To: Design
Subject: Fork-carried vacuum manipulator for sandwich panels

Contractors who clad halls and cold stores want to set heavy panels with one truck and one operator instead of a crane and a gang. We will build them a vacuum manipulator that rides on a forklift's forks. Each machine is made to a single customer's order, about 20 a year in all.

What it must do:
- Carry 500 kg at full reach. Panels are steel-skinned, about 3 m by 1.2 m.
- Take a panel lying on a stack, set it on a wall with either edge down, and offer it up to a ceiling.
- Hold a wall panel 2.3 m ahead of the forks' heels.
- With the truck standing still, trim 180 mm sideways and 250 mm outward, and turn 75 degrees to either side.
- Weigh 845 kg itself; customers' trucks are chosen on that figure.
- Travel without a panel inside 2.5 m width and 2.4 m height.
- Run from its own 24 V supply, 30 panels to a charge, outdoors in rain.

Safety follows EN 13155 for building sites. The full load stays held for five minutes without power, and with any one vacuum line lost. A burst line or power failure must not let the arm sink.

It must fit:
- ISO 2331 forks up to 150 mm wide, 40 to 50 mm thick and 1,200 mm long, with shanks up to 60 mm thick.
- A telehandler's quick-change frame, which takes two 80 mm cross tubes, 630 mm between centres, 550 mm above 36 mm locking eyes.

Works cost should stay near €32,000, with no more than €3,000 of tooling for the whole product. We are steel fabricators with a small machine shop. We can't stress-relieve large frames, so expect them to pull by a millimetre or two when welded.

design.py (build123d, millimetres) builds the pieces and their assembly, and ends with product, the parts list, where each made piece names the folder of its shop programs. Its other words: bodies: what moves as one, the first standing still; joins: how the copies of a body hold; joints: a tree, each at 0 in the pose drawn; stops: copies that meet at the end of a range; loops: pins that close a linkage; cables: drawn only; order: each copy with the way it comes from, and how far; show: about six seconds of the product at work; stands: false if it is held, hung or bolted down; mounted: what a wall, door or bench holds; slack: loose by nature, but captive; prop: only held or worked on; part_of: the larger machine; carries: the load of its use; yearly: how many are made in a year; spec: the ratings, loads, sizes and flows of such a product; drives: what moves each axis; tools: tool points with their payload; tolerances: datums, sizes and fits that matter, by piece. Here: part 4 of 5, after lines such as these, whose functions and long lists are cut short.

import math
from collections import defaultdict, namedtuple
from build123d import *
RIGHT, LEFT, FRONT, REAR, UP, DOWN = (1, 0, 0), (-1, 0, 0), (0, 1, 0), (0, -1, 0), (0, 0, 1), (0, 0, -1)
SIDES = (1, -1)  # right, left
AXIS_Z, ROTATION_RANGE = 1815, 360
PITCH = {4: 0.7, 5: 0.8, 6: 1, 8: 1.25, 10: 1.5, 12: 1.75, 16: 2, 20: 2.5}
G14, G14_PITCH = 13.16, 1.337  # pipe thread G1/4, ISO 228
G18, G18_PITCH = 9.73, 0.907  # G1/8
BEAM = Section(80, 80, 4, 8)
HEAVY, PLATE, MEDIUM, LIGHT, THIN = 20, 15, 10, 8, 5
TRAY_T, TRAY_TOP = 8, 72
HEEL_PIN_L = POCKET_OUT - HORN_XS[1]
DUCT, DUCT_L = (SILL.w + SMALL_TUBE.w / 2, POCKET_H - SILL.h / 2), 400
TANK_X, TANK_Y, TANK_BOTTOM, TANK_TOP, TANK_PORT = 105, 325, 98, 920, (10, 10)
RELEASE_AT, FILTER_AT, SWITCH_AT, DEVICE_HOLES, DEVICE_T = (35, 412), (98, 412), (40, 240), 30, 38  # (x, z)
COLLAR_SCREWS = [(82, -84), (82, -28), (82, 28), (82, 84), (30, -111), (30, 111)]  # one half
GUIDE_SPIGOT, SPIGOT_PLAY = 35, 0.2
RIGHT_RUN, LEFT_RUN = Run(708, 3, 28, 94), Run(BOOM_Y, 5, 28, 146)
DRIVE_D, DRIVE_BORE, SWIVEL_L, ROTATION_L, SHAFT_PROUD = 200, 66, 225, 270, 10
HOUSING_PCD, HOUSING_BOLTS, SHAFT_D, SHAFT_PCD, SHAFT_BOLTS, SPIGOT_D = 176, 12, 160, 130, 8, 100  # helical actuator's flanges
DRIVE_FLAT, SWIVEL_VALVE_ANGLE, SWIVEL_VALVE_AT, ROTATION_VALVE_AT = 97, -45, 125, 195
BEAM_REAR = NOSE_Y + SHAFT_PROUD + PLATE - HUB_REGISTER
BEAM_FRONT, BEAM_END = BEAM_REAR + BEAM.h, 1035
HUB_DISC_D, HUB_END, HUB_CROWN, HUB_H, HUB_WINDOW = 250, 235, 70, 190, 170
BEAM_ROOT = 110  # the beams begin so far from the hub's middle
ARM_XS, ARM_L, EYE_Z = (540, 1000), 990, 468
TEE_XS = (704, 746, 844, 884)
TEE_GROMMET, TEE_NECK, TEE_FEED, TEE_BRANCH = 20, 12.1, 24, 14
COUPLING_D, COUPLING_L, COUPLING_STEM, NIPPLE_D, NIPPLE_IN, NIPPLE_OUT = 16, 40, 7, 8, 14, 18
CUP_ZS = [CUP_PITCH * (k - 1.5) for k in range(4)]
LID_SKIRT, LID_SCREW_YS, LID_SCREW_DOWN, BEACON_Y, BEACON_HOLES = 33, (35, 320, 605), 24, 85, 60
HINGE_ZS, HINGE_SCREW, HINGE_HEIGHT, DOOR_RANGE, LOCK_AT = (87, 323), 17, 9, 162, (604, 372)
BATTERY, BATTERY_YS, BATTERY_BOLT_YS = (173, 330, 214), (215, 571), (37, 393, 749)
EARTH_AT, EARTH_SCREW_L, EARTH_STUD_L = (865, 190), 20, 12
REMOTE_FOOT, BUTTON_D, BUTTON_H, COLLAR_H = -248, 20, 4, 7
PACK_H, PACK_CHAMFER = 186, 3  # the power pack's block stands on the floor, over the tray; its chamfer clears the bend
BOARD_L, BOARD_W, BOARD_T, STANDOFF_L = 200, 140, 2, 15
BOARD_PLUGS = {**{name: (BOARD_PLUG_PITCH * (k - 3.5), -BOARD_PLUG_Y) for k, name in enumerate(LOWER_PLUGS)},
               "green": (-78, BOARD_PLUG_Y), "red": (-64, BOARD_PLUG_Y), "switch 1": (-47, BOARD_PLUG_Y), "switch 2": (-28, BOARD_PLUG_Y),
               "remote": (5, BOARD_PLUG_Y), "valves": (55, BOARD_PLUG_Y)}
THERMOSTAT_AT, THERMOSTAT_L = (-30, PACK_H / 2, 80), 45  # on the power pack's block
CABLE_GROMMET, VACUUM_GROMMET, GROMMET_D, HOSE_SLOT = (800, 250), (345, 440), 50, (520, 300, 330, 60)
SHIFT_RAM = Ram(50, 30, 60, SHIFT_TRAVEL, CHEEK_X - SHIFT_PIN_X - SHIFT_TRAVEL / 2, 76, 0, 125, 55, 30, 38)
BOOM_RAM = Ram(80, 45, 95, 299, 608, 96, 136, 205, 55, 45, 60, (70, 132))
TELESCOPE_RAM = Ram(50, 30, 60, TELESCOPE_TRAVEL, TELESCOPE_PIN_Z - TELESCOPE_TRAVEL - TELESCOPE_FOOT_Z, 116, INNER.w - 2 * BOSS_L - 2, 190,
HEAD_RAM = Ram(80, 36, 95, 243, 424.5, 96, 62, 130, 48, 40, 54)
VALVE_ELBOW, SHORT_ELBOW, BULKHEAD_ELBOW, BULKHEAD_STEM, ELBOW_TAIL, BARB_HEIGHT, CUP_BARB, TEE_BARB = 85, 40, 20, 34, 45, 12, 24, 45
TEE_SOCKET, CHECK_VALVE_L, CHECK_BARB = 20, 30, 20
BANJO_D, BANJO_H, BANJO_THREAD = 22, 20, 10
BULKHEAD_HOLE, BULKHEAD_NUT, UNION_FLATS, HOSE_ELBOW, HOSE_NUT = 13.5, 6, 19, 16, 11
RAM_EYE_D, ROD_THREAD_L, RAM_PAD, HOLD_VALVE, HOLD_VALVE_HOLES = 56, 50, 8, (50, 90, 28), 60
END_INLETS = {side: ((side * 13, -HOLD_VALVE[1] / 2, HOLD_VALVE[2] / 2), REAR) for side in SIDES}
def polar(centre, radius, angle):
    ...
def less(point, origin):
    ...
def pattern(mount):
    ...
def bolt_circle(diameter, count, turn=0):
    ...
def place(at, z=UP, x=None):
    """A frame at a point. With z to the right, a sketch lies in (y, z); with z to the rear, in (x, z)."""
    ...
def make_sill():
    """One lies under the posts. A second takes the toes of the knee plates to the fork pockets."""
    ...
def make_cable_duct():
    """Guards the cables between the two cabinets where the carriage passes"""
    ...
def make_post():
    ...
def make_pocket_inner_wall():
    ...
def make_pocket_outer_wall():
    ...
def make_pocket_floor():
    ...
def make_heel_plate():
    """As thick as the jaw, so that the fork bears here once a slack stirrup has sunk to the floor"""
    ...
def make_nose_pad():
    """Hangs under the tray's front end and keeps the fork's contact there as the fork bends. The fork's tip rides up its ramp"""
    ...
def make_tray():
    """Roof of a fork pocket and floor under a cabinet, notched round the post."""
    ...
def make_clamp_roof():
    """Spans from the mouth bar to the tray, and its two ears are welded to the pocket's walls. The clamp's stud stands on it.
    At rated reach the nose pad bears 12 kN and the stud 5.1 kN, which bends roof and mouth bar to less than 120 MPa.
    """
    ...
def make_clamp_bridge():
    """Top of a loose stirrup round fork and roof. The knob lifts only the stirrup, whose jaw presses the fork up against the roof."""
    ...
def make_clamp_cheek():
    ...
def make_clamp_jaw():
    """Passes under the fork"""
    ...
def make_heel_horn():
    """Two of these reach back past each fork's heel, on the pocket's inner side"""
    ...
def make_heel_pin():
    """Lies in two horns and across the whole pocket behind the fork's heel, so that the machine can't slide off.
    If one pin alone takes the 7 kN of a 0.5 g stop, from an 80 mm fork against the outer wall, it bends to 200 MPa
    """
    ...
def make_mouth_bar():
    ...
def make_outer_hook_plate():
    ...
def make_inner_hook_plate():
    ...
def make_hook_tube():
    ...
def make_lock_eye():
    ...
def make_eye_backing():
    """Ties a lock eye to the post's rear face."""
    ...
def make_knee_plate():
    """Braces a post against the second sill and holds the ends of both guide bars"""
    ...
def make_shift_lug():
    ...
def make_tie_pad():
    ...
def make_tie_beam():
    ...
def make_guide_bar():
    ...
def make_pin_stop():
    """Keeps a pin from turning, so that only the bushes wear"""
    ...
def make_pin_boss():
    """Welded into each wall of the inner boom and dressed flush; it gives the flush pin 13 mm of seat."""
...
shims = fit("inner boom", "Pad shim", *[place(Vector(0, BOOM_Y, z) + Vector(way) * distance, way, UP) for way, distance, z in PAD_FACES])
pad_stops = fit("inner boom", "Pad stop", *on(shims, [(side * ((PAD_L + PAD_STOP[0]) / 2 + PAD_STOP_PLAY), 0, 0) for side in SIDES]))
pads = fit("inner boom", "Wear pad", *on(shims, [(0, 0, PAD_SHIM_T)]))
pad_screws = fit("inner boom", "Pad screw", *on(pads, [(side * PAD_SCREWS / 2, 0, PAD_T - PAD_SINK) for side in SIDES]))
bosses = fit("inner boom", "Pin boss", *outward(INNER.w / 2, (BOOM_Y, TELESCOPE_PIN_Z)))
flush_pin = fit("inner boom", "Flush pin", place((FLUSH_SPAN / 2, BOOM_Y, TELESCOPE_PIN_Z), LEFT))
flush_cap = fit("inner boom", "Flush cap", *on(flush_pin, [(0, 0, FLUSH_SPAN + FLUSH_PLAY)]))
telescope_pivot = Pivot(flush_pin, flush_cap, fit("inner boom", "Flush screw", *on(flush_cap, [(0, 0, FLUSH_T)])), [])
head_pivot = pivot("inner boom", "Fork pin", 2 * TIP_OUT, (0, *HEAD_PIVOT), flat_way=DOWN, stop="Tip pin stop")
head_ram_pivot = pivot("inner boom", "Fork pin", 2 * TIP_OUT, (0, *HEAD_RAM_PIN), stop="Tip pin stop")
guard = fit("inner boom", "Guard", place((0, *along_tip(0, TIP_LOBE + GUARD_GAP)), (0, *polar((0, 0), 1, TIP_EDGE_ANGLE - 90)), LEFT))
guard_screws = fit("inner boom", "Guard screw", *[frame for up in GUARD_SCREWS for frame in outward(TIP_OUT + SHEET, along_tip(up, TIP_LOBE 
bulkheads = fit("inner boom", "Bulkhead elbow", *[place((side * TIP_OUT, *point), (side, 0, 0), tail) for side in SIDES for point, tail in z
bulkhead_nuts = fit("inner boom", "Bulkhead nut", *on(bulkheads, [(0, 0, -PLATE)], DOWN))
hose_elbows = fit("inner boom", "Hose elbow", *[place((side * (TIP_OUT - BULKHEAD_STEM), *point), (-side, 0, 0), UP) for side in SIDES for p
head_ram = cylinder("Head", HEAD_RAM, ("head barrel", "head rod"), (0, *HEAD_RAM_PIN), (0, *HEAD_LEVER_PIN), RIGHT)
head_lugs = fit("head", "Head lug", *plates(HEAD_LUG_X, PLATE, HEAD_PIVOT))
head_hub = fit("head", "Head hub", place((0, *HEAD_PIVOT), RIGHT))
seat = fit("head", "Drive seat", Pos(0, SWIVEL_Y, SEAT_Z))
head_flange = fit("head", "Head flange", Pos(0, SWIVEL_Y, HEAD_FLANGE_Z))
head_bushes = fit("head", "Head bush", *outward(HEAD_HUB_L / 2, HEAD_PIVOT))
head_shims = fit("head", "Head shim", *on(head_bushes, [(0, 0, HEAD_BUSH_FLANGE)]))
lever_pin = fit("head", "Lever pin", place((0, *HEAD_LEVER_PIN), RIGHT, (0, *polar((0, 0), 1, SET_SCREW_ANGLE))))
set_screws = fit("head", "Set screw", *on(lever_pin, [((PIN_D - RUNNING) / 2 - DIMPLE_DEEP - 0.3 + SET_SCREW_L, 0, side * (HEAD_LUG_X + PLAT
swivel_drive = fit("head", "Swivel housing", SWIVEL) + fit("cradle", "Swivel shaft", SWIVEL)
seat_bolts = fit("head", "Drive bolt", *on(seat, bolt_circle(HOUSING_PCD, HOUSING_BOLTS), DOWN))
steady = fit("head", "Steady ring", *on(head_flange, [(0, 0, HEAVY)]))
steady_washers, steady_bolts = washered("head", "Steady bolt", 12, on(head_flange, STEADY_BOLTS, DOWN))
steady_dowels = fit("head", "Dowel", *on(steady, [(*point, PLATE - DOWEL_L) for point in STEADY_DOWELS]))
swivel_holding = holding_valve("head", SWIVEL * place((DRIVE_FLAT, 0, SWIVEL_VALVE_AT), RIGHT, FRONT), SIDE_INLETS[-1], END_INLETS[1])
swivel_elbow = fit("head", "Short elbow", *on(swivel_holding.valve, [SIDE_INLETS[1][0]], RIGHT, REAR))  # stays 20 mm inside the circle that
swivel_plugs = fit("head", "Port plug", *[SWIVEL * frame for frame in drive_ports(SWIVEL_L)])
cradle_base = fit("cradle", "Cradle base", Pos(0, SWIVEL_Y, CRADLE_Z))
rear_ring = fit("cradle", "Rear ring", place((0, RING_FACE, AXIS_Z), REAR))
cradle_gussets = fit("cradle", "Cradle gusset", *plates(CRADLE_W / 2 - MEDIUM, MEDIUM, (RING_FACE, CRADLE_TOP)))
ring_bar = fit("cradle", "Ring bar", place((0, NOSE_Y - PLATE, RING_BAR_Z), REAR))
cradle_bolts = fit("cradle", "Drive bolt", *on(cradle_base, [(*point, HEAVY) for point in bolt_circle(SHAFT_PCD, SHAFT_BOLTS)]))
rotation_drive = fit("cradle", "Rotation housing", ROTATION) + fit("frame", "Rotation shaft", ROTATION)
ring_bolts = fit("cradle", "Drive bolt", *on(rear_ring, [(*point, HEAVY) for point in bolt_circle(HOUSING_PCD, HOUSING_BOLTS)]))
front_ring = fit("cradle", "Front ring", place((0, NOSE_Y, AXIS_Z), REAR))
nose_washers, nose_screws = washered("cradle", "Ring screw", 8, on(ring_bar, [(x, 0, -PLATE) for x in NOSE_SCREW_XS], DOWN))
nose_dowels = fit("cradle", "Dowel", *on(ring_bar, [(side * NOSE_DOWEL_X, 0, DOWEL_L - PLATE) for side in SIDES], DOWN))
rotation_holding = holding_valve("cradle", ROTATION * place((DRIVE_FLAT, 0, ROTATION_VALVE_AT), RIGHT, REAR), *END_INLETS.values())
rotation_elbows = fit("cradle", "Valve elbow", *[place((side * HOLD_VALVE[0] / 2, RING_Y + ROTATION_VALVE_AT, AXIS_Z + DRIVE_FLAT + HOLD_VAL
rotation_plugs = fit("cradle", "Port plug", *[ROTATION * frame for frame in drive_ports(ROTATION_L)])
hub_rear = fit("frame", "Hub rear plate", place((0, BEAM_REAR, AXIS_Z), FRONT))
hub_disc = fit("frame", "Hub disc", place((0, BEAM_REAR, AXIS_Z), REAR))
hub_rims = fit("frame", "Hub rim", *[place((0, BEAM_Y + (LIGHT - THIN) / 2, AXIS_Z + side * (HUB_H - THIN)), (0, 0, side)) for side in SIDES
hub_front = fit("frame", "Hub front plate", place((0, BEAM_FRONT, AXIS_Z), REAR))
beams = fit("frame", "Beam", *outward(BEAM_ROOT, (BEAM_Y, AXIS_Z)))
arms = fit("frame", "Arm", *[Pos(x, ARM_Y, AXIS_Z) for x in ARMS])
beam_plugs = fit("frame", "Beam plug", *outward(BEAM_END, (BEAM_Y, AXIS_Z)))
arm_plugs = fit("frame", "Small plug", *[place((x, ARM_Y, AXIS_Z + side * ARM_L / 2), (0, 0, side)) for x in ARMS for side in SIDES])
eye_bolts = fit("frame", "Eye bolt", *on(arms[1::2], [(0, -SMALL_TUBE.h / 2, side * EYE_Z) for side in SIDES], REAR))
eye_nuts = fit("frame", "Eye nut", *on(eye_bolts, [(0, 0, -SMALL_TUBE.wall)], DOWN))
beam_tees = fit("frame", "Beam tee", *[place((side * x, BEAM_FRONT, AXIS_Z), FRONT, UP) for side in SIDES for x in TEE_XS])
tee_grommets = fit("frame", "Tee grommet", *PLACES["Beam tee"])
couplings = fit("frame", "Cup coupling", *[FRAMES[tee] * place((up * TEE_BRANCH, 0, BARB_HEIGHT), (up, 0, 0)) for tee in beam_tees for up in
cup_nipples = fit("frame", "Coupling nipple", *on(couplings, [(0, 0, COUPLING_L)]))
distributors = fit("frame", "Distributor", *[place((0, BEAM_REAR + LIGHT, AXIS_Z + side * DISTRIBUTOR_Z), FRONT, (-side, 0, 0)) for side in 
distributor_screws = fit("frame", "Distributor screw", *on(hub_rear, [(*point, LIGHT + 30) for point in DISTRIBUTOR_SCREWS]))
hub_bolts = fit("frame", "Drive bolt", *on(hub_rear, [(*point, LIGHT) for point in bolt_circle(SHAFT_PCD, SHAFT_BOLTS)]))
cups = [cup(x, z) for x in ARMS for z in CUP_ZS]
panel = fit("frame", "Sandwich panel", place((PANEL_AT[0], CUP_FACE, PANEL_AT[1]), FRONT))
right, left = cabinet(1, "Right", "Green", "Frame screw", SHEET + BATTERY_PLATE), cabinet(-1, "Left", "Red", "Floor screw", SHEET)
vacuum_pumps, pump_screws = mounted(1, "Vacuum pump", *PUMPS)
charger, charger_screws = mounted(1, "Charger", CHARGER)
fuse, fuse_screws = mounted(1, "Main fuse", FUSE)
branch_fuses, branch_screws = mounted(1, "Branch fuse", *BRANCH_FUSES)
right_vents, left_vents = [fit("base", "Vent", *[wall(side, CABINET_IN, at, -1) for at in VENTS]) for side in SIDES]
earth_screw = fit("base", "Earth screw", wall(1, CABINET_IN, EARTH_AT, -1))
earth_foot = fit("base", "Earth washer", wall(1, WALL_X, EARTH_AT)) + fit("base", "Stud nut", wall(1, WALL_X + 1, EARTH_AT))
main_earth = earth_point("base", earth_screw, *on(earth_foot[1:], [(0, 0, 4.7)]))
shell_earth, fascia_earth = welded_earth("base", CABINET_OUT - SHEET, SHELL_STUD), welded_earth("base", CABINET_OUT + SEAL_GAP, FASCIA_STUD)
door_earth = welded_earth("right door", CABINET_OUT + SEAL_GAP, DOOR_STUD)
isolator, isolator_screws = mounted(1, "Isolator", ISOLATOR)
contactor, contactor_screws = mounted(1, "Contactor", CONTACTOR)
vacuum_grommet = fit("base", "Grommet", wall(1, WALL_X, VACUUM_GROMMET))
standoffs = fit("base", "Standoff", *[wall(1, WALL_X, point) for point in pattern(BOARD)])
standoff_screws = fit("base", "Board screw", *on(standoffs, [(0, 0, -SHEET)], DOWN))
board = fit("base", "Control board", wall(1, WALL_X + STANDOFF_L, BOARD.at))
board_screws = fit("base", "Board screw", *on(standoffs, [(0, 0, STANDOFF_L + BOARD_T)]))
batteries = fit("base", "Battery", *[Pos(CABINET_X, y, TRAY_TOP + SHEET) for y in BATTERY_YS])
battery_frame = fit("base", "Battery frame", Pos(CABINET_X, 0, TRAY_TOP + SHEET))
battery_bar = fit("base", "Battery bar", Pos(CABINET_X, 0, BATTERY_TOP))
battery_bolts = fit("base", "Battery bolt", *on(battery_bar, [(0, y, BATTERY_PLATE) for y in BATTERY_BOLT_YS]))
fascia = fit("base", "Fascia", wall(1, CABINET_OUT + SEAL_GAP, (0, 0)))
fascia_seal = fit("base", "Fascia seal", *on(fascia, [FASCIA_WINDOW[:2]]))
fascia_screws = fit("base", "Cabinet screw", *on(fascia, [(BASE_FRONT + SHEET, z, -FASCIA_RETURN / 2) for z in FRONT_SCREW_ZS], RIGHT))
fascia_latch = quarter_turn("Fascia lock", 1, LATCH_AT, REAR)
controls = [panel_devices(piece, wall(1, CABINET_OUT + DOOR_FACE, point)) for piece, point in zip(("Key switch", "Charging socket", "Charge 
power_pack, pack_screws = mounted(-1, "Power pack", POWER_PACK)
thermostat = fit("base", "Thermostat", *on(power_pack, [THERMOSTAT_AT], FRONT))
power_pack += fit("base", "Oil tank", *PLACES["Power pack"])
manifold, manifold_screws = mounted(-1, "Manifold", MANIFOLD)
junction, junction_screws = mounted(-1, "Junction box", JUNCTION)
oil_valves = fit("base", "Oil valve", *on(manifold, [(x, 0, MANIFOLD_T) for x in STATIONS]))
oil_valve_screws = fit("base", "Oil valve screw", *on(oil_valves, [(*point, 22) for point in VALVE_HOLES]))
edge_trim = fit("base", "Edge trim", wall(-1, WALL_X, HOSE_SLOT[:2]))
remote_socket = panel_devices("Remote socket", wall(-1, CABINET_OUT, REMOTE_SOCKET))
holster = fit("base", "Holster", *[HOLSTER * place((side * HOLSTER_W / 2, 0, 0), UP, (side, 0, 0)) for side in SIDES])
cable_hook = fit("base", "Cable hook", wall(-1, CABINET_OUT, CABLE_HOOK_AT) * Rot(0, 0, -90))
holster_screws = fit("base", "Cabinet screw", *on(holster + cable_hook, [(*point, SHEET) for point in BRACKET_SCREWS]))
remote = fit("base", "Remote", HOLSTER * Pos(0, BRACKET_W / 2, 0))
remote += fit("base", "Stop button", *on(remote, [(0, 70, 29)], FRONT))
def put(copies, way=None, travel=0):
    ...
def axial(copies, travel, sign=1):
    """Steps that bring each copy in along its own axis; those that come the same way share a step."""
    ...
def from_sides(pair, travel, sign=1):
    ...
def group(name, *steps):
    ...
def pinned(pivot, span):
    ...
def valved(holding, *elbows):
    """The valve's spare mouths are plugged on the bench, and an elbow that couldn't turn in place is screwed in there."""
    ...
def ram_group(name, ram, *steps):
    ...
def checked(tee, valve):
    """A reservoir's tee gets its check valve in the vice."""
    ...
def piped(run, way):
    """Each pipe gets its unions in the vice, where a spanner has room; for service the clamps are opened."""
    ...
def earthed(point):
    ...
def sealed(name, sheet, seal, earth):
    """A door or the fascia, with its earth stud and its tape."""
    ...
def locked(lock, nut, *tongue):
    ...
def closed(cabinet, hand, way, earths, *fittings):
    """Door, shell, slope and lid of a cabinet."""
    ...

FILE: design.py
order = [step for steps in [
    put(sill), put(duct, FRONT, 20), from_sides(inner_walls, 20), put(toe_sill, UP, 70), put(floors, DOWN, 20), put(heel_plates, UP, 20), put(trays, UP, 20), put(nose_pads, DOWN, 20),
    from_sides(outer_walls, 20), put(mouth_bars, UP, 50), put(horns + inner_horns, REAR, 20),
    *[group(f"stirrup {k + 1}", put([jaw]), from_sides(clamp_cheeks[2 * k:2 * k + 2], 20)) + put([f"@stirrup {k + 1}"], UP, 70) for k, jaw in enumerate(jaws)], put(roofs, UP, 50), put(bridges, UP, 40),
    put(posts, UP, 20), put(knees, FRONT, 860), put(tie_pads, FRONT, 30), put(shift_lugs, RIGHT, 30), axial(shift_pivot.stop, 20, -1), from_sides(outer_hooks, 30), from_sides(inner_hooks, 30, -1),
    from_sides(hook_tubes, 140), from_sides(lock_eyes, 30), put(eye_backings, REAR, 20), axial(post_plugs, 30), *[put(unit, UP, 70) for unit in zip(knobs, knob_studs)],
    axial(heel_pins, HEEL_PIN_L + 10, -1), put(heel_clips, REAR, 75),
    ram_group("shift cylinder", shift_ram), put(["@shift cylinder"], RIGHT, 70), pinned(shift_pivot, 100),
    group("carriage", put(valve_plate), put(tanks, FRONT, 20), put(tank_tops, UP, 20), put(tank_bottoms, DOWN, 20), put(anchor_lugs, UP, 160),
          from_sides(foot_cheeks, 20), from_sides(upper_cheeks, 20), put(housings, RIGHT, 340), put(catch_arms, REAR, 20), put(catch_stubs, REAR, 20),
          put(catch_gussets, UP, 110), put(boom_pivot.stop + anchor_pivot.stop, LEFT, 10), axial(catch_plugs, 30), axial(guide_bushes, 70), axial(wipers + housing_nipples, 15), axial(cheek_grommets, 25), axial(release_valves + filters + switches, 20),
          axial(device_screws, 50), *map(checked, tank_tees, check_valves)),
    [{"put": ["@carriage"], "path": [[ROD_THREAD_L + 5, 0, 0], [0, 950, 0]]}], put(bars, RIGHT, 700), axial(bar_caps, 20), axial(bar_screws, 35),
    axial(rod_washer, 40), axial(rod_nut, 40), group("tie beam", put(tie_beam), axial(tie_plugs, 30)), put(["@tie beam"], RIGHT, 760), axial(tie_bolts, 85),
    ram_group("boom cylinder", boom_ram, axial(barrel_pipe, 20), axial(banjo_bolts, 35)), put(["@boom cylinder"], FRONT, 420), pinned(anchor_pivot, 130),
    axial(gauge_tees, 20), *[put(gauge, Plane(FRAMES[gauge[0]]).z_dir, 20) for gauge in gauges],
    ram_group("telescope cylinder", telescope_ram),
    group("inner boom", put(inner_boom), put(boom_cap, UP, 20), from_sides(tip_cheeks, 20), axial(bosses + pad_stops, 25), put(head_pivot.stop + head_ram_pivot.stop, LEFT, 10),
          axial(bulkheads, 40), axial(bulkhead_nuts, 22), axial(hose_elbows, 13), put(["@telescope cylinder"], DOWN, 700),
          pinned(telescope_pivot, 100), axial(shims, 20), axial(pads, 20), axial(pad_screws, 30)),
    group("boom", put(outer_boom), from_sides(foot_plates, 20), put(boom_hub, RIGHT, 240), put(collar, UP, 20), axial(right_pipes.pads + left_pipes.pads, 20),
          put(lever_pivot.stop + foot_pivot.stop, LEFT, 10), axial(boom_bushes, 60), *[axial(layer, 10) for layer in boom_shims], axial(boom_nipples, 15),
          put(["@inner boom"], UP, 680), pinned(foot_pivot, 170),
          [{"put": [guide], "path": [[0, 0, GUIDE_SPIGOT + 5], [side * 70, 0, 0]]} for side, guide in zip(SIDES, guides)], from_sides(keepers, 70),
          *[axial(half, 45) for half in (collar_bolts[:len(COLLAR_SCREWS)], collar_bolts[len(COLLAR_SCREWS):])], piped(right_pipes, RIGHT), piped(left_pipes, LEFT)),
    put(["@boom"], FRONT, 400), pinned(boom_pivot, 320), pinned(lever_pivot, 170),
    group("head", put(head_hub), from_sides(head_lugs, 20), put(seat, FRONT, 120), put(head_flange, UP, 20), axial(head_bushes, 30), axial(head_shims, 10), put(swivel_drive, UP, 230),
          axial(seat_bolts, 45), put(steady, UP, 40), axial(steady_washers, 10), axial(steady_bolts, 40), axial(steady_dowels, 35), valved(swivel_holding, *swivel_elbow), axial(swivel_plugs, 25),
          ram_group("head cylinder", head_ram), put(["@head cylinder"], DOWN, 80), put(lever_pin, RIGHT, 105), axial(set_screws, 25)),
    put(["@head"], FRONT, 250), pinned(head_pivot, 130), pinned(head_ram_pivot, 130), axial(guard, 40), axial(guard_screws, 20),
    group("cradle", put(cradle_base), put(rear_ring, UP, 20), put(cradle_gussets + ring_bar, UP, 30)),
    put(["@cradle"], UP, 20), axial(cradle_bolts, 45), put(rotation_drive, FRONT, 290), axial(ring_bolts, 45), put(front_ring, FRONT, 40),
    axial(nose_washers, 10), axial(nose_screws, 40), axial(nose_dowels, 35), valved(rotation_holding), axial(rotation_elbows + rotation_plugs, 20),
    *[group(f"cup {k}", put(c.disc), put(c.lip, FRONT, 20), axial(c.elbow, 20), put(c.springs, REAR, 20), put(c.bar, REAR, 20), axial(c.stems, 60)) for k, c in enumerate(cups, 1)],
    group("frame", put(hub_rear), put(hub_disc, REAR, 20), put(hub_rims, FRONT, 20), put(hub_front, FRONT, 20), from_sides(beams, HUB_END - BEAM_ROOT + 10), put(arms, FRONT, 20),
          put(eye_nuts[::2], UP, 45), put(eye_nuts[1::2], DOWN, 45), axial(eye_bolts, 30), axial(beam_plugs + arm_plugs + tee_grommets, 30), axial(beam_tees, 30),
          axial(couplings, 15), axial(cup_nipples, 20), put(distributors, FRONT, 80), axial(distributor_screws, 45),
          *[put([f"@cup {k}"], FRONT, 30) + put(c.strap, REAR, 20) + axial(c.bolts, 90) for k, c in enumerate(cups, 1)]),
    put(["@frame"], FRONT, 20), axial(hub_bolts, 80),
    group("electrics", put(right.back), axial(vacuum_pumps + charger + fuse + branch_fuses + isolator + contactor + standoffs + right.grommet + vacuum_grommet + right_vents, 30),
          axial(pump_screws + charger_screws + fuse_screws + branch_screws + isolator_screws + contactor_screws + standoff_screws + earth_screw, 25),
          axial(earth_foot[:1], 20), axial(earth_foot[1:], 20), earthed(main_earth), axial(board, 30), axial(board_screws, 15)),
    put(["@electrics"], RIGHT, 220), [{"put": battery_frame, "path": [[0, 0, 30], [200, 0, 0]]}], axial(right.floor_screws, 20),
    [{"put": batteries, "path": [[0, 0, 30], [200, 0, 0]]}], [{"put": battery_bar, "path": [[0, 0, 22], [130, 0, 0]]}], axial(battery_bolts, 235),
    closed(right, "right", RIGHT, (shell_earth, door_earth), sealed("fascia", fascia, fascia_seal, fascia_earth), put(["@fascia"], RIGHT, 50),
           axial(fascia_screws, 20), locked(*fascia_latch), *[locked(*control) for control in controls]),
    group("hydraulics", put(left.back), axial(left.grommet + edge_trim, 30), put(power_pack, UP, 650), axial(thermostat, 20), axial(manifold + junction + left_vents, 30),
          axial(pack_screws + manifold_screws + junction_screws, 25), axial(oil_valves, 30), axial(oil_valve_screws, 60)),
    put(["@hydraulics"], LEFT, 220), axial(left.floor_screws, 15),
    closed(left, "left", LEFT, None, locked(*remote_socket), axial(holster + cable_hook, 20), axial(holster_screws, 20)), put(remote, UP, 300),
    put(panel, FRONT, 30),
] for step in steps]

# ---------------------------------------------------------------- Hoses and cables

BODY_OF = {copy: body for body, copies in BODIES.items() for copy in copies}
OIL_HOSE, VACUUM_HOSE, CUP_HOSE, HEAVY_CABLE, MULTICORE, CORD, WIRE = 12, 10, 8, 11, 10, 5, 4
BLUE, CRIMSON, RUBBER, RED_SHEATH, GREY_SHEATH = "#1670c8 plastic", "#96182c plastic", "black rubber", "#c0281e plastic", "dark grey plastic"
EARTH_SHEATH = "#9bb820 plastic"
Port = namedtuple("Port", "body at out")


def port(copy, at, way):
    frame = FRAMES[copy] * place(at, way)
    return Port(BODY_OF[copy], frame.position, Plane(frame).z_dir)


def lay(d, finish, start, way, end, leads=(4, 4)):
    """A line that runs straight out of both ports, so many diameters, and is bent round corners. At a body's name it swings across to that body."""
    corners, bodies = [start.at, start.at + start.out * leads[0] * d], [start.body] * 2
    body = start.body
    for item in [*way, end.body, end.at + end.out * leads[1] * d, end.at]:
        if isinstance(item, str):
            body = item
        else:
            corners.append(Vector(*item))
            bodies.append(body)
    through = [(start.body, start.at, start.out)]
    for a, b, body in zip(corners[1:-2], corners[2:-1], bodies[1:]):
        heading, straight = (b - a).normalized(), (b - a).length > 24 * d
        through += [(body, point, heading) for point in ((a + heading * 8 * d, b - heading * 8 * d) if straight else ((a + b) / 2,))]
    through.append((end.body, end.at, -end.out))
    return [{"d": d, "finish": finish, "through": [[body, [round(v, 1) for v in at], [round(v, 3) for v in heading]] for body, at, heading in through]}]


def mirrored(side, way):
    return [item if isinstance(item, str) else (side * item[0], *item[1:]) for item in way]


def union(copy):
    return port(copy, (0, 0, 45), UP)


def elbow_tail(copy, height):
    return port(copy, (ELBOW_TAIL, 0, height), RIGHT)


def stem_end(copy, length):
    return port(copy, (0, 0, -length), DOWN)


def barb(copy, length):
    return port(copy, (0, 0, length), UP)


def device_port(copy, upper):
    return port(copy, (0, upper * 13, DEVICE_T), UP)


def valve_port(holding, side):
    return port(holding.valve[0], *END_INLETS[side])


def plug(name):
    return port(board[0], (*BOARD_PLUGS[name], BOARD_T), UP)


def through_grommet(side, grommet, k, count):
    """The k-th of so many lines in a cabinet's grommet, as (y, z)."""
    return polar((grommet[0], TRAY_TOP + grommet[1]), 13, 360 * k / count)


# Vacuum: pump, hose, check valve at the reservoir, release valve, filter, switch, boom pipe, both drives' bores, distributor, eight couplings and cups.
# The switch reads the cups' side of valve and filter, so a valve that sticks at release shows red.
# On a panel under 1,120 wide the outer rows are uncoupled, or slid inward: twelve cups carry 400 kg, eight 250.
# The valve stays where it was last sent: at suction it joins cups and reservoir, at release it vents the cups and shuts the reservoir.
# One circuit's eight cups pull 24 kN at -0.65 bar, and hold 12 kN in shear against the load's 4.9.
# The blue circuit holds the inner arms and the red one the outer arms.
CUP_BOWS = dict(zip(TEE_XS, [(2, [(690, 1325, 150), (630, 1350, 125)], 4), (3, [(730, 1330, 200), (670, 1360, 330)], 6),
                             (3, [(790, 1325, 150), (690, 1350, 290)], 22), (2, [(850, 1335, 175), (915, 1358, 190)], 6)]))  # row, corners, lead
vacuum_lines = []
for k, (side, finish, run) in enumerate(((1, BLUE, right_pipes), (-1, CRIMSON, left_pipes))):
    y, z = through_grommet(1, VACUUM_GROMMET, 3 * k, 6)
    pump, tee, bulkhead, hub = port(vacuum_pumps[k], (88, 0, 87), RIGHT), tank_tees[k], bulkheads[2 * k], distributors[k]
    vacuum_lines += lay(VACUUM_HOSE, finish, pump, [(430 - 20 * k, y, z), (315, y, z), (290, 430, 215), "carriage", (235, 480 - 15 * k, 105), (side * TANK_X + 70, 495 - 15 * k, 105)],
                        barb(check_valves[k], CHECK_VALVE_L + CHECK_BARB), (7 - 2.6 * k, 4))
    vacuum_lines += lay(VACUUM_HOSE, finish, port(tee, (-TEE_BARB, 0, BARB_HEIGHT), LEFT), mirrored(side, [(112, 205, 215), (65, 140, 320)]), device_port(release_valves[k], -1), (7, 6.5))
    vacuum_lines += lay(VACUUM_HOSE, finish, device_port(release_valves[k], 1), [], device_port(filters[k], 1), (3.3, 3.3))
    vacuum_lines += lay(VACUUM_HOSE, finish, device_port(filters[k], -1), [], device_port(switches[k], 1), (4, 4))
    vacuum_lines += lay(VACUUM_HOSE, finish, device_port(switches[k], -1), mirrored(side, [
        (120, 150, 262), (200, 160, 345), (200, 290, 340), (200, 500, 270), (115, 500, 270), (115, 500, 160), (115, 595, 160), "boom", (112, 595, 390)]), union(run.bottoms[0]), (5, 6))
    loop = [(112, 770, 1150), "inner boom", (115, 915, 1220), (115, 970, 1335), (110, 920, 1475), (100, 835, 1535)] if side > 0 else [(-160, 630, 1160), "inner boom", (-125, 870, 1310), (-110, 855, 1540)]
    vacuum_lines += lay(VACUUM_HOSE, finish, union(run.tops[0]), loop, elbow_tail(bulkhead, BULKHEAD_ELBOW), (7 - 3 * k, 7))
    vacuum_lines += lay(VACUUM_HOSE, finish, elbow_tail(hose_elbows[2 * k], HOSE_ELBOW), mirrored(side, [
        (7, 790, 1548), "head", (7, 900, 1525), (7, 925, 1380), (7, 975, 1250), (7, 1130, 1225), (7, 1150, 1345), (7, 1032, 1385), (7, 1036, 1520),
        "cradle", (7, 1038, 1630), (7, 1038, 1704), (7, 960, 1704), (7, 845, 1704), (7, 845, AXIS_Z), (7, 980, AXIS_Z), "frame", (7, 1130, AXIS_Z)]) + [(0, 1238, AXIS_Z + side * 12)], port(hub, (0, -20, 20), REAR), (4.5, 2))
    for hand in SIDES:
        for j, height in enumerate((22, 8)):
            x, lane = TEE_XS[2 * k + j], BEAM_REAR + LIGHT + height
            n = (hand < 0) * len(TEE_XS) + 2 * k + j
            vacuum_lines += lay(CUP_HOSE, finish, port(hub, (-side * hand * 35, -5, height), (-side * hand, 0, 0)),
                                [(hand * 80, lane, AXIS_Z + side * 15), (hand * (x - 80), lane, AXIS_Z + side * 15)], stem_end(beam_tees[n], TEE_FEED), (5, (BEAM_FRONT - TEE_FEED - lane) / CUP_HOSE))
            for up, nipple in zip(SIDES, cup_nipples[2 * n:]):
                row, bow, lead = CUP_BOWS[x]
                to = next(c for c in cups if c.x == hand * ARM_XS[k] and c.z == up * CUP_ZS[row])
                vacuum_lines += lay(CUP_HOSE, finish, barb(nipple, NIPPLE_OUT), [(hand * a, b, AXIS_Z + up * c) for a, b, c in bow], port(to.elbow[0], (CUP_BARB, 0, BARB_HEIGHT), RIGHT), (3, lead))


# Oil: power pack, manifold, one 4/3 valve an axis, holding valve, actuator. Both lines of each axis end on its holding valve,
# which is flanged to the actuator, so that no hose holds a load. The manifold senses the load, so the pump works at about 70 bar on average:
# a panel out and back in 140 s puts 80 kJ into the oil and takes 2.3 Ah. The steel tank stands between two vents, and a thermostat stops the pump at 70 C.
def from_manifold(k, way, end, leads):
    start = port(manifold[0], sorted(MANIFOLD_PORTS, reverse=True)[k], REAR)
    slot_z = TRAY_TOP + HOSE_SLOT[1]
    return lay(OIL_HOSE, RUBBER, start, [(-315, start.at.Y, slot_z), *[item if isinstance(item, str) else tuple(start.at.Y if v is None else v for v in item) for item in way]],
               end, ((start.at.Z - slot_z) / OIL_HOSE, leads))


oil_lines = []

for k, side in enumerate(SIDES):
    oil_lines += lay(OIL_HOSE, RUBBER, port(power_pack[0], (side * 22, PACK_H / 2, 35), FRONT), [], port(manifold[0], (160, side * 14, 35), RIGHT), (10, 5 + side))
    oil_lines += from_manifold(k, [(-295, 300 + 20 * k, 470 + 25 * k)], valve_port(shift_ram.holding, -side), 7)
    oil_lines += from_manifold(2 + k, [(-290, None, 620), "carriage", (-110, 500 + 20 * k, 620 - 15 * k)], valve_port(boom_ram.holding, side), 7)
    oil_lines += from_manifold(4 + k, [(-305, 570 + 15 * k, 135), (-150, 770 + 15 * k, 120), "boom", (side * -13, 790, 200), (side * -13, 738, 310)], valve_port(telescope_ram.holding, side), 8)
for j, k in enumerate((7, 6, 8, 10)):
    oil_lines += from_manifold(k, [(-290, None, 135 + 16 * j), (-150, 860 - 16 * j, 135 + 16 * j), "boom", (-112, 850 - 16 * j, 425 - 16 * j)], union(left_pipes.bottoms[4 - j]), 4.2 + 1.33 * j)
for j, k in enumerate((9, 11)):
    oil_lines += from_manifold(k, [(-305, 700 + 16 * j, 85), (-200, 820 - 16 * j, 85), (110, 820 - 16 * j, 85), "boom", (112, 850 - 16 * j, 425 - 16 * j)], union(right_pipes.bottoms[2 - j]), 4.2 + 1.33 * j)
for k, side in enumerate(SIDES):
    oil_lines += lay(OIL_HOSE, RUBBER, union(left_pipes.tops[3 + k]), [
        (-150, 700 + 20 * k, 1390 - 25 * k), "inner boom", (-155, 930 - 20 * k, 1395 - 25 * k), (-150 + 20 * k, 950, 935 + 22 * k), "head barrel"], valve_port(head_ram.holding, -side), (8, 6 - 2 * k))
    oil_lines += lay(OIL_HOSE, RUBBER, elbow_tail(hose_elbows[2 * k + 1], HOSE_ELBOW), mirrored(side, [
        (22, 805, 1528), "head", (22, 900, 1520), (22, 925, 1380), (22, 975, 1260), (20, 1115, 1240), (18, 1135, 1340), (14, 1052, 1375), (14, 1052, 1560),
        "cradle", (16, 1048, 1700), (85, 1048, 1730), (125, 1085, 1790)]), elbow_tail(rotation_elbows[k], VALVE_ELBOW), (3, 4))
oil_lines += lay(OIL_HOSE, RUBBER, union(right_pipes.tops[1]), [(100, 845, 1170), "inner boom", (95, 880, 1310)], elbow_tail(bulkheads[1], BULKHEAD_ELBOW), (6, 4))
oil_lines += lay(OIL_HOSE, RUBBER, union(right_pipes.tops[2]), [(120, 870, 1120), (122, 1040, 1135), "head", (122, 1105, 1275), (128, 1040, 1420)], elbow_tail(swivel_elbow[0], SHORT_ELBOW), (6, 4))
oil_lines += lay(OIL_HOSE, RUBBER, union(left_pipes.tops[1]), [(-100, 570, 1180), "inner boom", (-105, 570, 1335)], elbow_tail(bulkheads[3], BULKHEAD_ELBOW), (6, 5))
oil_lines += lay(OIL_HOSE, RUBBER, union(left_pipes.tops[2]), [
    (-145, 560, 1230), (-155, 570, 1385), (-135, 755, 1495), "head", (-155, 910, 1478), (-135, 960, 1478), (-69, 957, 1478), (0, 931, 1478)],
    valve_port(swivel_holding, -1), (9, 3.3))  # round the back of the housing

# Rails, all 24 V from two 12 V 120 Ah batteries in series, behind the 175 A main fuse and the isolator:
#   power, 120 A: contactor, pump motor; 35 mm2 cables
#   control, 10 A: 20 A fuse at the isolator, 2.5 mm2 wires, a 23 A plug, 15 A fuse on the board; behind it each branch has its own fuse on the board:
#     vacuum pumps 5 A each, each circuit's contacts 2 A, beacons and meter 2 A, valve coils 4 A, key switch 3 A; only the remote lies behind the key
#   motion, 0.5 A: from the key through the remote's stop button to its twelve hold-to-run buttons and to the contactor's coil
# Loads, each with its free-wheeling diode:
#   12 valve coils of 1.25 A, each on a transistor: motion buttons, multicore to the junction box; any of them also closes the contactor,
#     by way of the oil's thermostat and the same multicore
#   2 vacuum pumps of 2.5 A, each on a transistor: runs unless its switch reports full (-0.73 bar, until -0.68) or its valve reports release
#   2 release valves, two coils of 0.35 A each. The suction button feeds one. The other has both poles switched, on cores of their own:
#     one release button gives plus, from behind the stop button, and the other gives minus; a timer lets them through when both have been held for 2 s
#   green beacon: both vacuum switches in series, at -0.65 bar. Red beacon with sounder: always, unless green is lit or both valves report release,
#     so that a stuck valve, or any break in the switches' chain, sounds it. If its own supply fails, the meter's buzzer sounds from its own cell
# Stop button and key break the contactor's coil and the release, and leave vacuum and alarm alive. There are no encoders, and the holding valves need no supply.
# The charger feeds the batteries through its own 20 A fuse, ahead of the isolator.
# The inlet's earth goes to a stud on the back, masked against the powder, and from there to studs on fascia, shell and door.
# The bundles are sealed in the cabinets' grommets with duct putty
poles = [port(battery, (*pole, BATTERY[2] + 14), UP) for battery in batteries for pole in reversed(BATTERY_POLES)]
fuse_in, fuse_out = [port(fuse[0], (0, -side * 32, 36), UP) for side in SIDES]
isolator_in, isolator_out = [port(isolator[0], (-side * 20, 51, 30), FRONT) for side in SIDES]
contactor_in, contactor_out = [port(contactor[0], (-side * 16, 0, 91), UP) for side in SIDES]
(charge_in, charge_out), (control_in, control_out) = [[port(copy, (-side * 20, 0, 28), UP) for side in SIDES] for copy in branch_fuses]
key_switch, inlet, meter = [stem_end(device[0], behind) for (device, _), behind in zip(controls, (50, 30, 35))]
earth = stem_end(earth_screw[0], EARTH_SCREW_L)
shell_bond, door_bond, fascia_bond = [port(point.stud[0], (0, 0, EARTH_STUD_L), UP) for point in (shell_earth, door_earth, fascia_earth)]


def across(k):
    """From the right cabinet to the left one: down beside the tray, over the second sill and through the duct."""
    y, z = through_grommet(1, CABLE_GROMMET, k, 5)
    dy, dz = y - CABLE_GROMMET[0], z - TRAY_TOP - CABLE_GROMMET[1]
    half = [(450, y, z), (385, y, z), (295 - dz, y, z), (295 - dz, y, 88 + dy), (295 - dz, 380, 88 + dy), (295 - dz, 240, DUCT[1] + dy), (295 - dz, DUCT[0] + dz, DUCT[1] + dy)]
    return half + mirrored(-1, reversed(half))


wiring = (
    lay(HEAVY_CABLE, RED_SHEATH, poles[1], [], poles[2], (5, 5))
    + lay(HEAVY_CABLE, RED_SHEATH, poles[3], [(500, 600, 350)], fuse_in, (5, 7))
    + lay(HEAVY_CABLE, RED_SHEATH, fuse_out, [(470, 440, 535)], isolator_in, (6, 6))
    + lay(HEAVY_CABLE, RED_SHEATH, isolator_out, [(530, 570, 530)], contactor_in, (6, 5))
    + lay(HEAVY_CABLE, RED_SHEATH, contactor_out, [(535, 730, 400), *across(2), (-530, 740, 305), (-530, 230, 305)], port(power_pack[0], (195, 80, 75), FRONT), (5, 5))
    + lay(HEAVY_CABLE, RUBBER, poles[0], [(556, 300, 385), (556, 690, 380), (510, 780, 320), *across(3), (-548, 750, 290), (-548, 230, 300)], port(power_pack[0], (195, 80, 115), FRONT), (7, 5))
    + lay(WIRE, RED_SHEATH, isolator_out, [(470, 535, 517)], control_in, (12, 15))
    + lay(WIRE, RED_SHEATH, control_out, [], plug("supply"), (12, 16))
    + lay(WIRE, RUBBER, poles[0], [(520, 330, 520)], plug("supply"), (30, 20))
    + lay(WIRE, RED_SHEATH, port(charger[0], (100, 15, 30), RIGHT), [(460, 325, 400)], charge_in, (6, 12))
    + lay(WIRE, RED_SHEATH, charge_out, [], fuse_out, (10, 8))
    + lay(WIRE, EARTH_SHEATH, inlet, [], earth, (10, 10))
    + lay(WIRE, EARTH_SHEATH, fascia_bond, [], earth, (12, 8))
    + lay(WIRE, EARTH_SHEATH, shell_bond, [(562, 230, 560), (562, 700, 560), (520, 880, 400)], earth, (8, 14))
    + lay(WIRE, EARTH_SHEATH, shell_bond, [(535, 40, 500), (535, 40, 390)], door_bond, (12, 10))
    + lay(WIRE, RUBBER, port(charger[0], (-100, -15, 30), LEFT), [], poles[0], (8, 12))
    + lay(7, GREY_SHEATH, port(charger[0], (100, -30, 30), RIGHT), [(480, 380, 335), (470, 790, 335), (480, 790, 275)], inlet)
    + lay(CORD, GREY_SHEATH, key_switch, [(500, 720, 500)], plug("key"), (6, 16))
    + lay(CORD, GREY_SHEATH, meter, [(520, 830, 330), (510, 730, 520)], plug("meter"), (6, 14))
    + lay(CORD, GREY_SHEATH, port(contactor[0], (0, 23, 30), FRONT), [(450, 590, 540)], plug("contactor"), (8, 8))
    + lay(CORD, GREY_SHEATH, port(right.beacon[0], (0, 0, 0), DOWN), [(500, 300, 722)], plug("green"), (6, 8))
    + lay(CORD, GREY_SHEATH, plug("red"), [(470, 660, 640), (480, 790, 440), *across(0), (-560, 760, 470), (-560, 560, 700), (-500, 160, 715)], port(left.beacon[0], (0, 0, 0), DOWN), (14, 7))
    + lay(MULTICORE, GREY_SHEATH, plug("remote"), [(480, 660, 620), (490, 800, 420), *across(1)[:-1], (-470, 800, 335)], stem_end(remote_socket[0][0], 30), (9, 6))
    + lay(MULTICORE, GREY_SHEATH, plug("valves"), [(450, 680, 600), (470, 815, 400), *across(4), (-510, 730, 335), (-510, 330, 335), (-400, 200, 360)], port(junction[0], (0, -101, 13), REAR), (6, 4))
    + lay(MULTICORE, RUBBER, port(remote_socket[0][0], (0, 0, 5), UP), [(-630, 640, 250), (-620, 660, 80)], port(remote[0], (0, REMOTE_FOOT, 27), REAR), (6, 7))
    + lay(CORD, RUBBER, barb(thermostat[0], THERMOSTAT_L), [(-465, 320, 420)], port(junction[0], THERMOSTAT_SOCKET, UP), (8, 9))
)
for k, side in enumerate(SIDES):
    wiring += lay(CORD, GREY_SHEATH, port(vacuum_pumps[k], (-105, 0, 44), LEFT), [(510, 70, 625 - 20 * k), (510, 380, 610 - 20 * k)], plug(f"pump {k + 1}"), (6, 12))
    for j, (name, end, drop) in enumerate((("release", port(release_valves[k], (0, 70, 19), FRONT), []),
                                           ("switch", port(switches[k], (0, 74, 19), FRONT), [(side * 66, 205, 498), (side * 66, 205, 338)]))):
        y, z = through_grommet(1, VACUUM_GROMMET, (1, 2, 4, 5)[2 * k + j], 6)
        lane = 498 + 7 * (2 * k + j)
        wiring += lay(CORD, GREY_SHEATH, plug(f"{name} {k + 1}"), [(425, y, z), (330, y, z), (300, y - 40, 380), "carriage", (215, 236, lane), (130, 236, lane), *drop], end, (8, 5))
    for j, valve in enumerate(oil_valves):
        wiring += lay(CORD, RUBBER, port(valve, (0, side * 60, 78), UP), [(-550, 300, 522 + side * 45 + 6 * j)], port(junction[0], COIL_SOCKETS[6 * (1 - k) + j], UP), (4 + j / 2, 12))

cables = vacuum_lines + oil_lines + wiring

# ---------------------------------------------------------------- Product

S355, S235, DC01, C45, PIN_STEEL = "structural steel S355", "mild steel S235", "steel DC01", "steel C45", "alloy steel 42CrMo4"  # the last is bought quenched and tempered
BRONZE, ACETAL = "phosphor bronze", "acetal (POM)"
ORANGE, GREY, PALE_GREY, BLACK = "#e8560f paint", "#b4bfc6 paint", "#ccd8e0 paint", "black plastic"
ZINC = "zinc steel"


def made(folder, material, finish):
    return {"folder": folder, "material": material, "finish": finish}


def standard(name):
    return {"bought": name, "finish": ZINC}


def bought(name, material, finish, grams, *threads):
    return {"bought": name, "material": material, "finish": finish, "grams": grams, **({"threads": [t for some in threads for t in some]} if threads else {})}


def tapped(d, depth, *points, way=UP, male=False):
    """Threads whose mouths look toward way."""
    pitch = {G14: G14_PITCH, G18: G18_PITCH, 22: 1.5, **PITCH}[d]
    return [{"male": male, "d": d, "pitch": pitch, "from": list(Vector(*p)), "to": list(Vector(*p) - Vector(way) * depth)} for p in points]


def stem(d, length):
    return tapped(d, length, (0, 0, 0), male=True)


def wall_threads(mount, depth=8):
    return tapped(mount.thread, depth, *[less(point, mount.at) for point in pattern(mount)], way=DOWN)


def inside(copy, at):
    return [round(v, 1) for v in port(copy, at, UP).at]


def ram_entries(name, ram, barrel_grams, rod_grams):
    ends = "eyes with self-lubricating bushes for 35 mm pins" if ram.rod_eye else "base eye with self-lubricating bush for a 35 mm pin, rod end M20"
    unit = f"hydraulic cylinder {ram.bore}/{ram.rod} x {ram.stroke}, double-acting, {ends}, 210 bar"
    pad = [(0, ram.tube / 2 + RAM_PAD, ram.valve + side * HOLD_VALVE_HOLES / 2) for side in SIDES]
    return {f"{name} barrel": bought(unit, "steel", ORANGE, barrel_grams, tapped(6, 11, *pad, way=FRONT), tapped(G14, BANJO_THREAD + 2, *banjo_ports(ram), way=FRONT)),
            f"{name} rod": bought(unit, "steel, hard chromed", "chrome", rod_grams, [] if ram.rod_eye else tapped(20, ROD_THREAD_L, (0, 0, ROD_THREAD_L), male=True))}


def drive_entries(name, unit, length, turn, valve_at, housing_grams, shaft_grams):
    valve = [(DRIVE_FLAT, 0, valve_at + side * HOLD_VALVE_HOLES / 2) for side in SIDES]
    ports = [tapped(G14, 18, frame.position, way=Plane(frame).z_dir) for frame in drive_ports(length)]
    flange = [(*point, length + SHAFT_PROUD) for point in bolt_circle(SHAFT_PCD, SHAFT_BOLTS)]
    return {f"{name} housing": bought(unit, "steel", "#26282a paint", housing_grams, tapped(12, 24, *bolt_circle(HOUSING_PCD, HOUSING_BOLTS, turn), way=DOWN), tapped(6, 11, *valve, way=RIGHT), *ports),
            f"{name} shaft": bought(unit, "steel", "blackened steel", shaft_grams, tapped(12, 24, *flange))}


def door_joints(side, hand, cabinet):
    """The tongue turns down to free the door, which opens until the heads of its hinge screws meet."""
    lock, _, tongue = cabinet.lock
    return [{"name": f"{hand} door", "type": "hinge", "on": "base", "moves": f"{hand} door", "at": inside(cabinet.hinges[0][0], (0, 0, HINGE_HEIGHT)), "axis": [0, 0, -side],
             "range": [0, DOOR_RANGE], "after": {f"{hand} latch": 90}, "holds_by": tongue + cabinet.shell},
            {"name": f"{hand} latch", "type": "hinge", "on": f"{hand} door", "moves": f"{hand} latch", "at": inside(lock[0], (0, 0, 0)), "axis": LEFT,
             "range": [0, 90], "holds_by": tongue + lock}]


PACK = "hydraulic power pack 24 V 2.2 kW, gear pump 5 l/min, relief valve 210 bar, 8 l steel tank"
GAUGE = "stainless vacuum gauge 63 mm, -1 to 0 bar, rear stem G1/4"
STAR_KNOB = "star knob 80, M16x80 stud, DIN 6336"
GREEN, RED = "LED beacon 24 V 3 W, green", "LED beacon with sounder 24 V 5 W, red"
QUARTER_TURN, HINGE = "quarter-turn cabinet lock M22 with tongue", "surface hinge 60 x 46, zinc die-cast"
PENDANT = "pendant remote 24 V, 15 hold-to-run buttons, two of them shrouded at opposite ends, and emergency stop button, 10 m cable"
COUPLING = "self-closing quick coupling DN5 for vacuum, G1/8, with nipple for hose 6 mm and ear clip"
TAPE = "self-adhesive closed-cell EPDM foam tape 10 x 1.5"
BEACON_THREADS = tapped(5, 12, *[(0, side * BEACON_HOLES / 2) for side in SIDES], way=DOWN)

if __name__ == "__main__":
    assembly = Compound(children=[
        *[at * piece for piece in [make_sill()] for at in PLACES["Sill"]],  # Sill
        *[at * piece for piece in [make_cable_duct()] for at in PLACES["Cable duct"]],  # Cable duct
        *[at * piece for piece in [make_post()] for at in PLACES["Post"]],  # Post
        *[at * piece for piece in [make_pocket_inner_wall()] for at in PLACES["Pocket inner wall"]],  # Pocket inner wall
        *[at * piece for piece in [make_pocket_outer_wall()] for at in PLACES["Pocket outer wall"]],  # Pocket outer wall
        *[at * piece for piece in [make_pocket_floor()] for at in PLACES["Pocket floor"]],  # Pocket floor
        *[at * piece for piece in [make_heel_plate()] for at in PLACES["Heel plate"]],  # Heel plate
        *[at * piece for piece in [make_nose_pad()] for at in PLACES["Nose pad"]],  # Nose pad
        *[at * piece for piece in [make_tray()] for at in PLACES["Tray"]],  # Tray
        *[at * piece for piece in [make_clamp_bridge()] for at in PLACES["Clamp bridge"]],  # Clamp bridge
        *[at * piece for piece in [make_clamp_roof()] for at in PLACES["Clamp roof"]],  # Clamp roof
        *[at * piece for piece in [make_clamp_cheek()] for at in PLACES["Clamp cheek"]],  # Clamp cheek
        *[at * piece for piece in [make_clamp_jaw()] for at in PLACES["Clamp jaw"]],  # Clamp jaw
        *[at * piece for piece in [make_heel_horn()] for at in PLACES["Heel horn"]],  # Heel horn
        *[at * piece for piece in [make_heel_pin()] for at in PLACES["Heel pin"]],  # Heel pin
        *[at * piece for piece in [make_mouth_bar()] for at in PLACES["Mouth bar"]],  # Mouth bar
        *[at * piece for piece in [make_knee_plate()] for at in PLACES["Knee plate"]],  # Knee plate
        *[at * piece for piece in [make_outer_hook_plate()] for at in PLACES["Outer hook plate"]],  # Outer hook plate
        *[at * piece for piece in [make_inner_hook_plate()] for at in PLACES["Inner hook plate"]],  # Inner hook plate
        *[at * piece for piece in [make_hook_tube()] for at in PLACES["Hook tube"]],  # Hook tube
        *[at * piece for piece in [make_lock_eye()] for at in PLACES["Lock eye"]],  # Lock eye
        *[at * piece for piece in [make_eye_backing()] for at in PLACES["Eye backing"]],  # Eye backing
        *[at * piece for piece in [make_tie_pad()] for at in PLACES["Tie pad"]],  # Tie pad
        *[at * piece for piece in [make_shift_lug()] for at in PLACES["Shift lug"]],  # Shift lug
        *[at * piece for piece in [make_tie_beam()] for at in PLACES["Tie beam"]],  # Tie beam
        *[at * piece for piece in [make_valve_plate()] for at in PLACES["Valve plate"]],  # Valve plate
        *[at * piece for piece in [make_reservoir()] for at in PLACES["Reservoir"]],  # Reservoir

        *[at * piece for piece in [make_reservoir_cap()] for at in PLACES["Reservoir cap"]],  # Reservoir cap
        *[at * piece for piece in [make_anchor_lug()] for at in PLACES["Anchor lug"]],  # Anchor lug
        *[at * piece for piece in [make_foot_cheek()] for at in PLACES["Foot cheek"]],  # Foot cheek
        *[at * piece for piece in [make_drive_cheek()] for at in PLACES["Drive cheek"]],  # Drive cheek
        *[at * piece for piece in [make_upper_cheek()] for at in PLACES["Upper cheek"]],  # Upper cheek
        *[at * piece for piece in [make_bush_housing()] for at in PLACES["Bush housing"]],  # Bush housing
        *[at * piece for piece in [make_catch_arm()] for at in PLACES["Catch arm"]],  # Catch arm
        *[at * piece for piece in [make_catch_stub()] for at in PLACES["Catch stub"]],  # Catch stub
        *[at * piece for piece in [make_catch_gusset()] for at in PLACES["Catch gusset"]],  # Catch gusset
        *[at * piece for piece in [make_outer_boom()] for at in PLACES["Outer boom"]],  # Outer boom
        *[at * piece for piece in [make_foot_plate()] for at in PLACES["Foot plate"]],  # Foot plate
        *[at * piece for piece in [make_boom_hub()] for at in PLACES["Boom hub"]],  # Boom hub
        *[at * piece for piece in [make_collar()] for at in PLACES["Collar"]],  # Collar
        *[at * piece for piece in [make_right_clamp_pad()] for at in PLACES["Right clamp pad"]],  # Right clamp pad
        *[at * piece for piece in [make_left_clamp_pad()] for at in PLACES["Left clamp pad"]],  # Left clamp pad
        *[at * piece for piece in [make_head_lug()] for at in PLACES["Head lug"]],  # Head lug
        *[at * piece for piece in [make_head_hub()] for at in PLACES["Head hub"]],  # Head hub
        *[at * piece for piece in [make_drive_seat()] for at in PLACES["Drive seat"]],  # Drive seat
        *[at * piece for piece in [make_head_flange()] for at in PLACES["Head flange"]],  # Head flange
        *[at * piece for piece in [make_steady_ring()] for at in PLACES["Steady ring"]],  # Steady ring
        *[at * piece for piece in [make_cradle_base()] for at in PLACES["Cradle base"]],  # Cradle base
        *[at * piece for piece in [make_rear_ring()] for at in PLACES["Rear ring"]],  # Rear ring
        *[at * piece for piece in [make_cradle_gusset()] for at in PLACES["Cradle gusset"]],  # Cradle gusset
        *[at * piece for piece in [make_ring_bar()] for at in PLACES["Ring bar"]],  # Ring bar
        *[at * piece for piece in [make_front_ring()] for at in PLACES["Front ring"]],  # Front ring
        *[at * piece for piece in [make_hub_rear_plate()] for at in PLACES["Hub rear plate"]],  # Hub rear plate
        *[at * piece for piece in [make_hub_disc()] for at in PLACES["Hub disc"]],  # Hub disc
        *[at * piece for piece in [make_hub_rim()] for at in PLACES["Hub rim"]],  # Hub rim
        *[at * piece for piece in [make_hub_front_plate()] for at in PLACES["Hub front plate"]],  # Hub front plate
        *[at * piece for piece in [make_beam()] for at in PLACES["Beam"]],  # Beam
        *[at * piece for piece in [make_arm()] for at in PLACES["Arm"]],  # Arm
        *[at * piece for piece in [make_inner_boom()] for at in PLACES["Inner boom"]],  # Inner boom
        *[at * piece for piece in [make_boom_cap()] for at in PLACES["Boom cap"]],  # Boom cap
        *[at * piece for piece in [make_tip_cheek()] for at in PLACES["Right tip cheek"]],  # Right tip cheek
        *[at * piece for piece in [make_tip_cheek()] for at in PLACES["Left tip cheek"]],  # Left tip cheek
        *[at * piece for piece in [make_guard()] for at in PLACES["Guard"]],  # Guard
        *[at * piece for piece in [make_pad_shim()] for at in PLACES["Pad shim"]],  # Pad shim
        *[at * piece for piece in [make_pad_stop()] for at in PLACES["Pad stop"]],  # Pad stop
        *[at * piece for piece in [make_keeper_half()] for at in PLACES["Keeper half"]],  # Keeper half
        *[at * piece for piece in [make_strap()] for at in PLACES["Strap"]],  # Strap
        *[at * piece for piece in [make_cup_bar()] for at in PLACES["Cup bar"]],  # Cup bar
        *[at * piece for piece in [make_battery_frame()] for at in PLACES["Battery frame"]],  # Battery frame
        *[at * piece for piece in [make_battery_bar()] for at in PLACES["Battery bar"]],  # Battery bar
        *[at * piece for piece in [make_pipe()] for at in PLACES["Pipe"]],  # Pipe
        *[at * piece for piece in [make_pin_cap()] for at in PLACES["Pin cap"]],  # Pin cap
        *[at * piece for piece in [make_large_cap()] for at in PLACES["Large cap"]],  # Large cap
        *[at * piece for piece in [make_flush_cap()] for at in PLACES["Flush cap"]],  # Flush cap
        *[at * piece for piece in [make_short_pin()] for at in PLACES["Short pin"]],  # Short pin
        *[at * piece for piece in [make_flush_pin()] for at in PLACES["Flush pin"]],  # Flush pin
        *[at * piece for piece in [make_fork_pin()] for at in PLACES["Fork pin"]],  # Fork pin
        *[at * piece for piece in [make_long_pin()] for at in PLACES["Long pin"]],  # Long pin
        *[at * piece for piece in [make_boom_pin()] for at in PLACES["Boom pin"]],  # Boom pin
        *[at * piece for piece in [make_lever_pin()] for at in PLACES["Lever pin"]],  # Lever pin
        *[at * piece for piece in [make_pin_stop()] for at in PLACES["Pin stop"]],  # Pin stop
        *[at * piece for piece in [make_pin_stop()] for at in PLACES["Tip pin stop"]],  # Tip pin stop
        *[at * piece for piece in [make_pin_boss()] for at in PLACES["Pin boss"]],  # Pin boss
        *[at * piece for piece in [make_guide_bar()] for at in PLACES["Guide bar"]],  # Guide bar
        *[at * piece for piece in [make_guide_bush()] for at in PLACES["Guide bush"]],  # Guide bush
        *[at * piece for piece in [make_boom_bush()] for at in PLACES["Boom bush"]],  # Boom bush
        *[at * piece for piece in [make_guide_half()] for at in PLACES["Guide half"]],  # Guide half
        *[at * piece for piece in [make_wear_pad()] for at in PLACES["Wear pad"]],  # Wear pad
        *[at * piece for piece in [make_right_back()] for at in PLACES["Right back"]],  # Right back
        *[at * piece for piece in [make_left_back()] for at in PLACES["Left back"]],  # Left back
        *[at * piece for piece in [make_right_shell()] for at in PLACES["Right shell"]],  # Right shell
        *[at * piece for piece in [make_left_shell()] for at in PLACES["Left shell"]],  # Left shell
        *[at * piece for piece in [make_lid()] for at in PLACES["Lid"]],  # Lid
        *[at * piece for piece in [make_slope()] for at in PLACES["Slope"]],  # Slope
        *[at * piece for piece in [make_door()] for at in PLACES["Door"]],  # Door
        *[at * piece for piece in [make_holster()] for at in PLACES["Holster"]],  # Holster
        *[at * piece for piece in [make_cable_hook()] for at in PLACES["Cable hook"]],  # Cable hook
        *[at * piece for piece in [make_fascia()] for at in PLACES["Fascia"]],  # Fascia
        *[at * piece for piece in [make_cup_disc()] for at in PLACES["Cup disc"]],  # Cup disc
        *[at * piece for piece in [make_cup_lip()] for at in PLACES["Cup lip"]],  # Cup lip
        *[at * piece for piece in [make_cup_spring()] for at in PLACES["Cup spring"]],  # Cup spring
        *[at * piece for piece in [make_control_board()] for at in PLACES["Control board"]],  # Control board
        *[at * piece for piece in [make_barrel(SHIFT_RAM)] for at in PLACES["Shift barrel"]],  # Shift barrel
        *[at * piece for piece in [make_rod(SHIFT_RAM)] for at in PLACES["Shift rod"]],  # Shift rod
        *[at * piece for piece in [make_barrel(BOOM_RAM)] for at in PLACES["Boom barrel"]],  # Boom barrel
        *[at * piece for piece in [make_barrel_pipe(BOOM_RAM)] for at in PLACES["Boom barrel pipe"]],  # Boom barrel pipe
        *[at * piece for piece in [make_banjo_bolt()] for at in PLACES["Banjo bolt"]],  # Banjo bolt
        *[at * piece for piece in [make_rod(BOOM_RAM)] for at in PLACES["Boom rod"]],  # Boom rod
        *[at * piece for piece in [make_barrel(TELESCOPE_RAM)] for at in PLACES["Telescope barrel"]],  # Telescope barrel
        *[at * piece for piece in [make_rod(TELESCOPE_RAM)] for at in PLACES["Telescope rod"]],  # Telescope rod
        *[at * piece for piece in [make_barrel(HEAD_RAM)] for at in PLACES["Head barrel"]],  # Head barrel
        *[at * piece for piece in [make_rod(HEAD_RAM)] for at in PLACES["Head rod"]],  # Head rod
        *[at * piece for piece in [make_drive_housing(SWIVEL_L, -SWIVEL_VALVE_ANGLE, SWIVEL_VALVE_AT)] for at in PLACES["Swivel housing"]],  # Swivel housing
        *[at * piece for piece in [make_drive_shaft(SWIVEL_L)] for at in PLACES["Swivel shaft"]],  # Swivel shaft
        *[at * piece for piece in [make_drive_housing(ROTATION_L, 0, ROTATION_VALVE_AT)] for at in PLACES["Rotation housing"]],  # Rotation housing
        *[at * piece for piece in [make_drive_shaft(ROTATION_L)] for at in PLACES["Rotation shaft"]],  # Rotation shaft
        *[at * piece for piece in [make_holding_valve()] for at in PLACES["Holding valve"]],  # Holding valve
        *[at * piece for piece in [make_port_plug()] for at in PLACES["Port plug"]],  # Port plug
        *[at * piece for piece in [make_fitting(11, VALVE_ELBOW, 17, ELBOW_TAIL, 15, nut=UNION_FLATS)] for at in PLACES["Valve elbow"]],  # Valve elbow
        *[at * piece for piece in [make_fitting(11, SHORT_ELBOW, 17, ELBOW_TAIL, 15, nut=UNION_FLATS)] for at in PLACES["Short elbow"]],  # Short elbow
        *[at * piece for piece in [make_fitting(BULKHEAD_STEM, BULKHEAD_ELBOW, 19, ELBOW_TAIL, 15, nut=UNION_FLATS)] for at in PLACES["Bulkhead elbow"]],  # Bulkhead elbow
        *[at * piece for piece in [make_nut(G14, UNION_FLATS, BULKHEAD_NUT)] for at in PLACES["Bulkhead nut"]],  # Bulkhead nut
        *[at * piece for piece in [make_hose_elbow()] for at in PLACES["Hose elbow"]],  # Hose elbow
        *[at * piece for piece in [make_fitting(11, BARB_HEIGHT, 14, CUP_BARB, 7)] for at in PLACES["Cup elbow"]],  # Cup elbow
        *[at * piece for piece in [make_hose_tee()] for at in PLACES["Hose tee"]],  # Hose tee
        *[at * piece for piece in [make_check_valve()] for at in PLACES["Check valve"]],  # Check valve
        *[at * piece for piece in [make_beam_tee()] for at in PLACES["Beam tee"]],  # Beam tee
        *[at * piece for piece in [make_cup_coupling()] for at in PLACES["Cup coupling"]],  # Cup coupling
        *[at * piece for piece in [make_coupling_nipple()] for at in PLACES["Coupling nipple"]],  # Coupling nipple
        *[at * piece for piece in [make_grommet(TEE_GROMMET, BEAM.wall)] for at in PLACES["Tee grommet"]],  # Tee grommet
        *[at * piece for piece in [make_pipe_union()] for at in PLACES["Pipe union"]],  # Pipe union
        *[at * piece for piece in [make_clamp_half(RIGHT_RUN)] for at in PLACES["Right clamp half"]],  # Right clamp half
        *[at * piece for piece in [make_clamp_half(LEFT_RUN)] for at in PLACES["Left clamp half"]],  # Left clamp half
        *[at * piece for piece in [make_power_pack()] for at in PLACES["Power pack"]],  # Power pack
        *[at * piece for piece in [make_oil_tank()] for at in PLACES["Oil tank"]],  # Oil tank
        *[at * piece for piece in [make_thermostat()] for at in PLACES["Thermostat"]],  # Thermostat
        *[at * piece for piece in [make_manifold()] for at in PLACES["Manifold"]],  # Manifold
        *[at * piece for piece in [make_oil_valve()] for at in PLACES["Oil valve"]],  # Oil valve
        *[at * piece for piece in [make_vacuum_pump()] for at in PLACES["Vacuum pump"]],  # Vacuum pump
        *[at * piece for piece in [make_release_valve()] for at in PLACES["Release valve"]],  # Release valve
        *[at * piece for piece in [make_filter()] for at in PLACES["Vacuum filter"]],  # Vacuum filter
        *[at * piece for piece in [make_vacuum_switch()] for at in PLACES["Vacuum switch"]],  # Vacuum switch
        *[at * piece for piece in [make_distributor()] for at in PLACES["Distributor"]],  # Distributor
        *[at * piece for piece in [make_gauge_tee()] for at in PLACES["Gauge tee"]],  # Gauge tee
        *[at * piece for piece in [make_gauge_case()] for at in PLACES["Gauge case"]],  # Gauge case
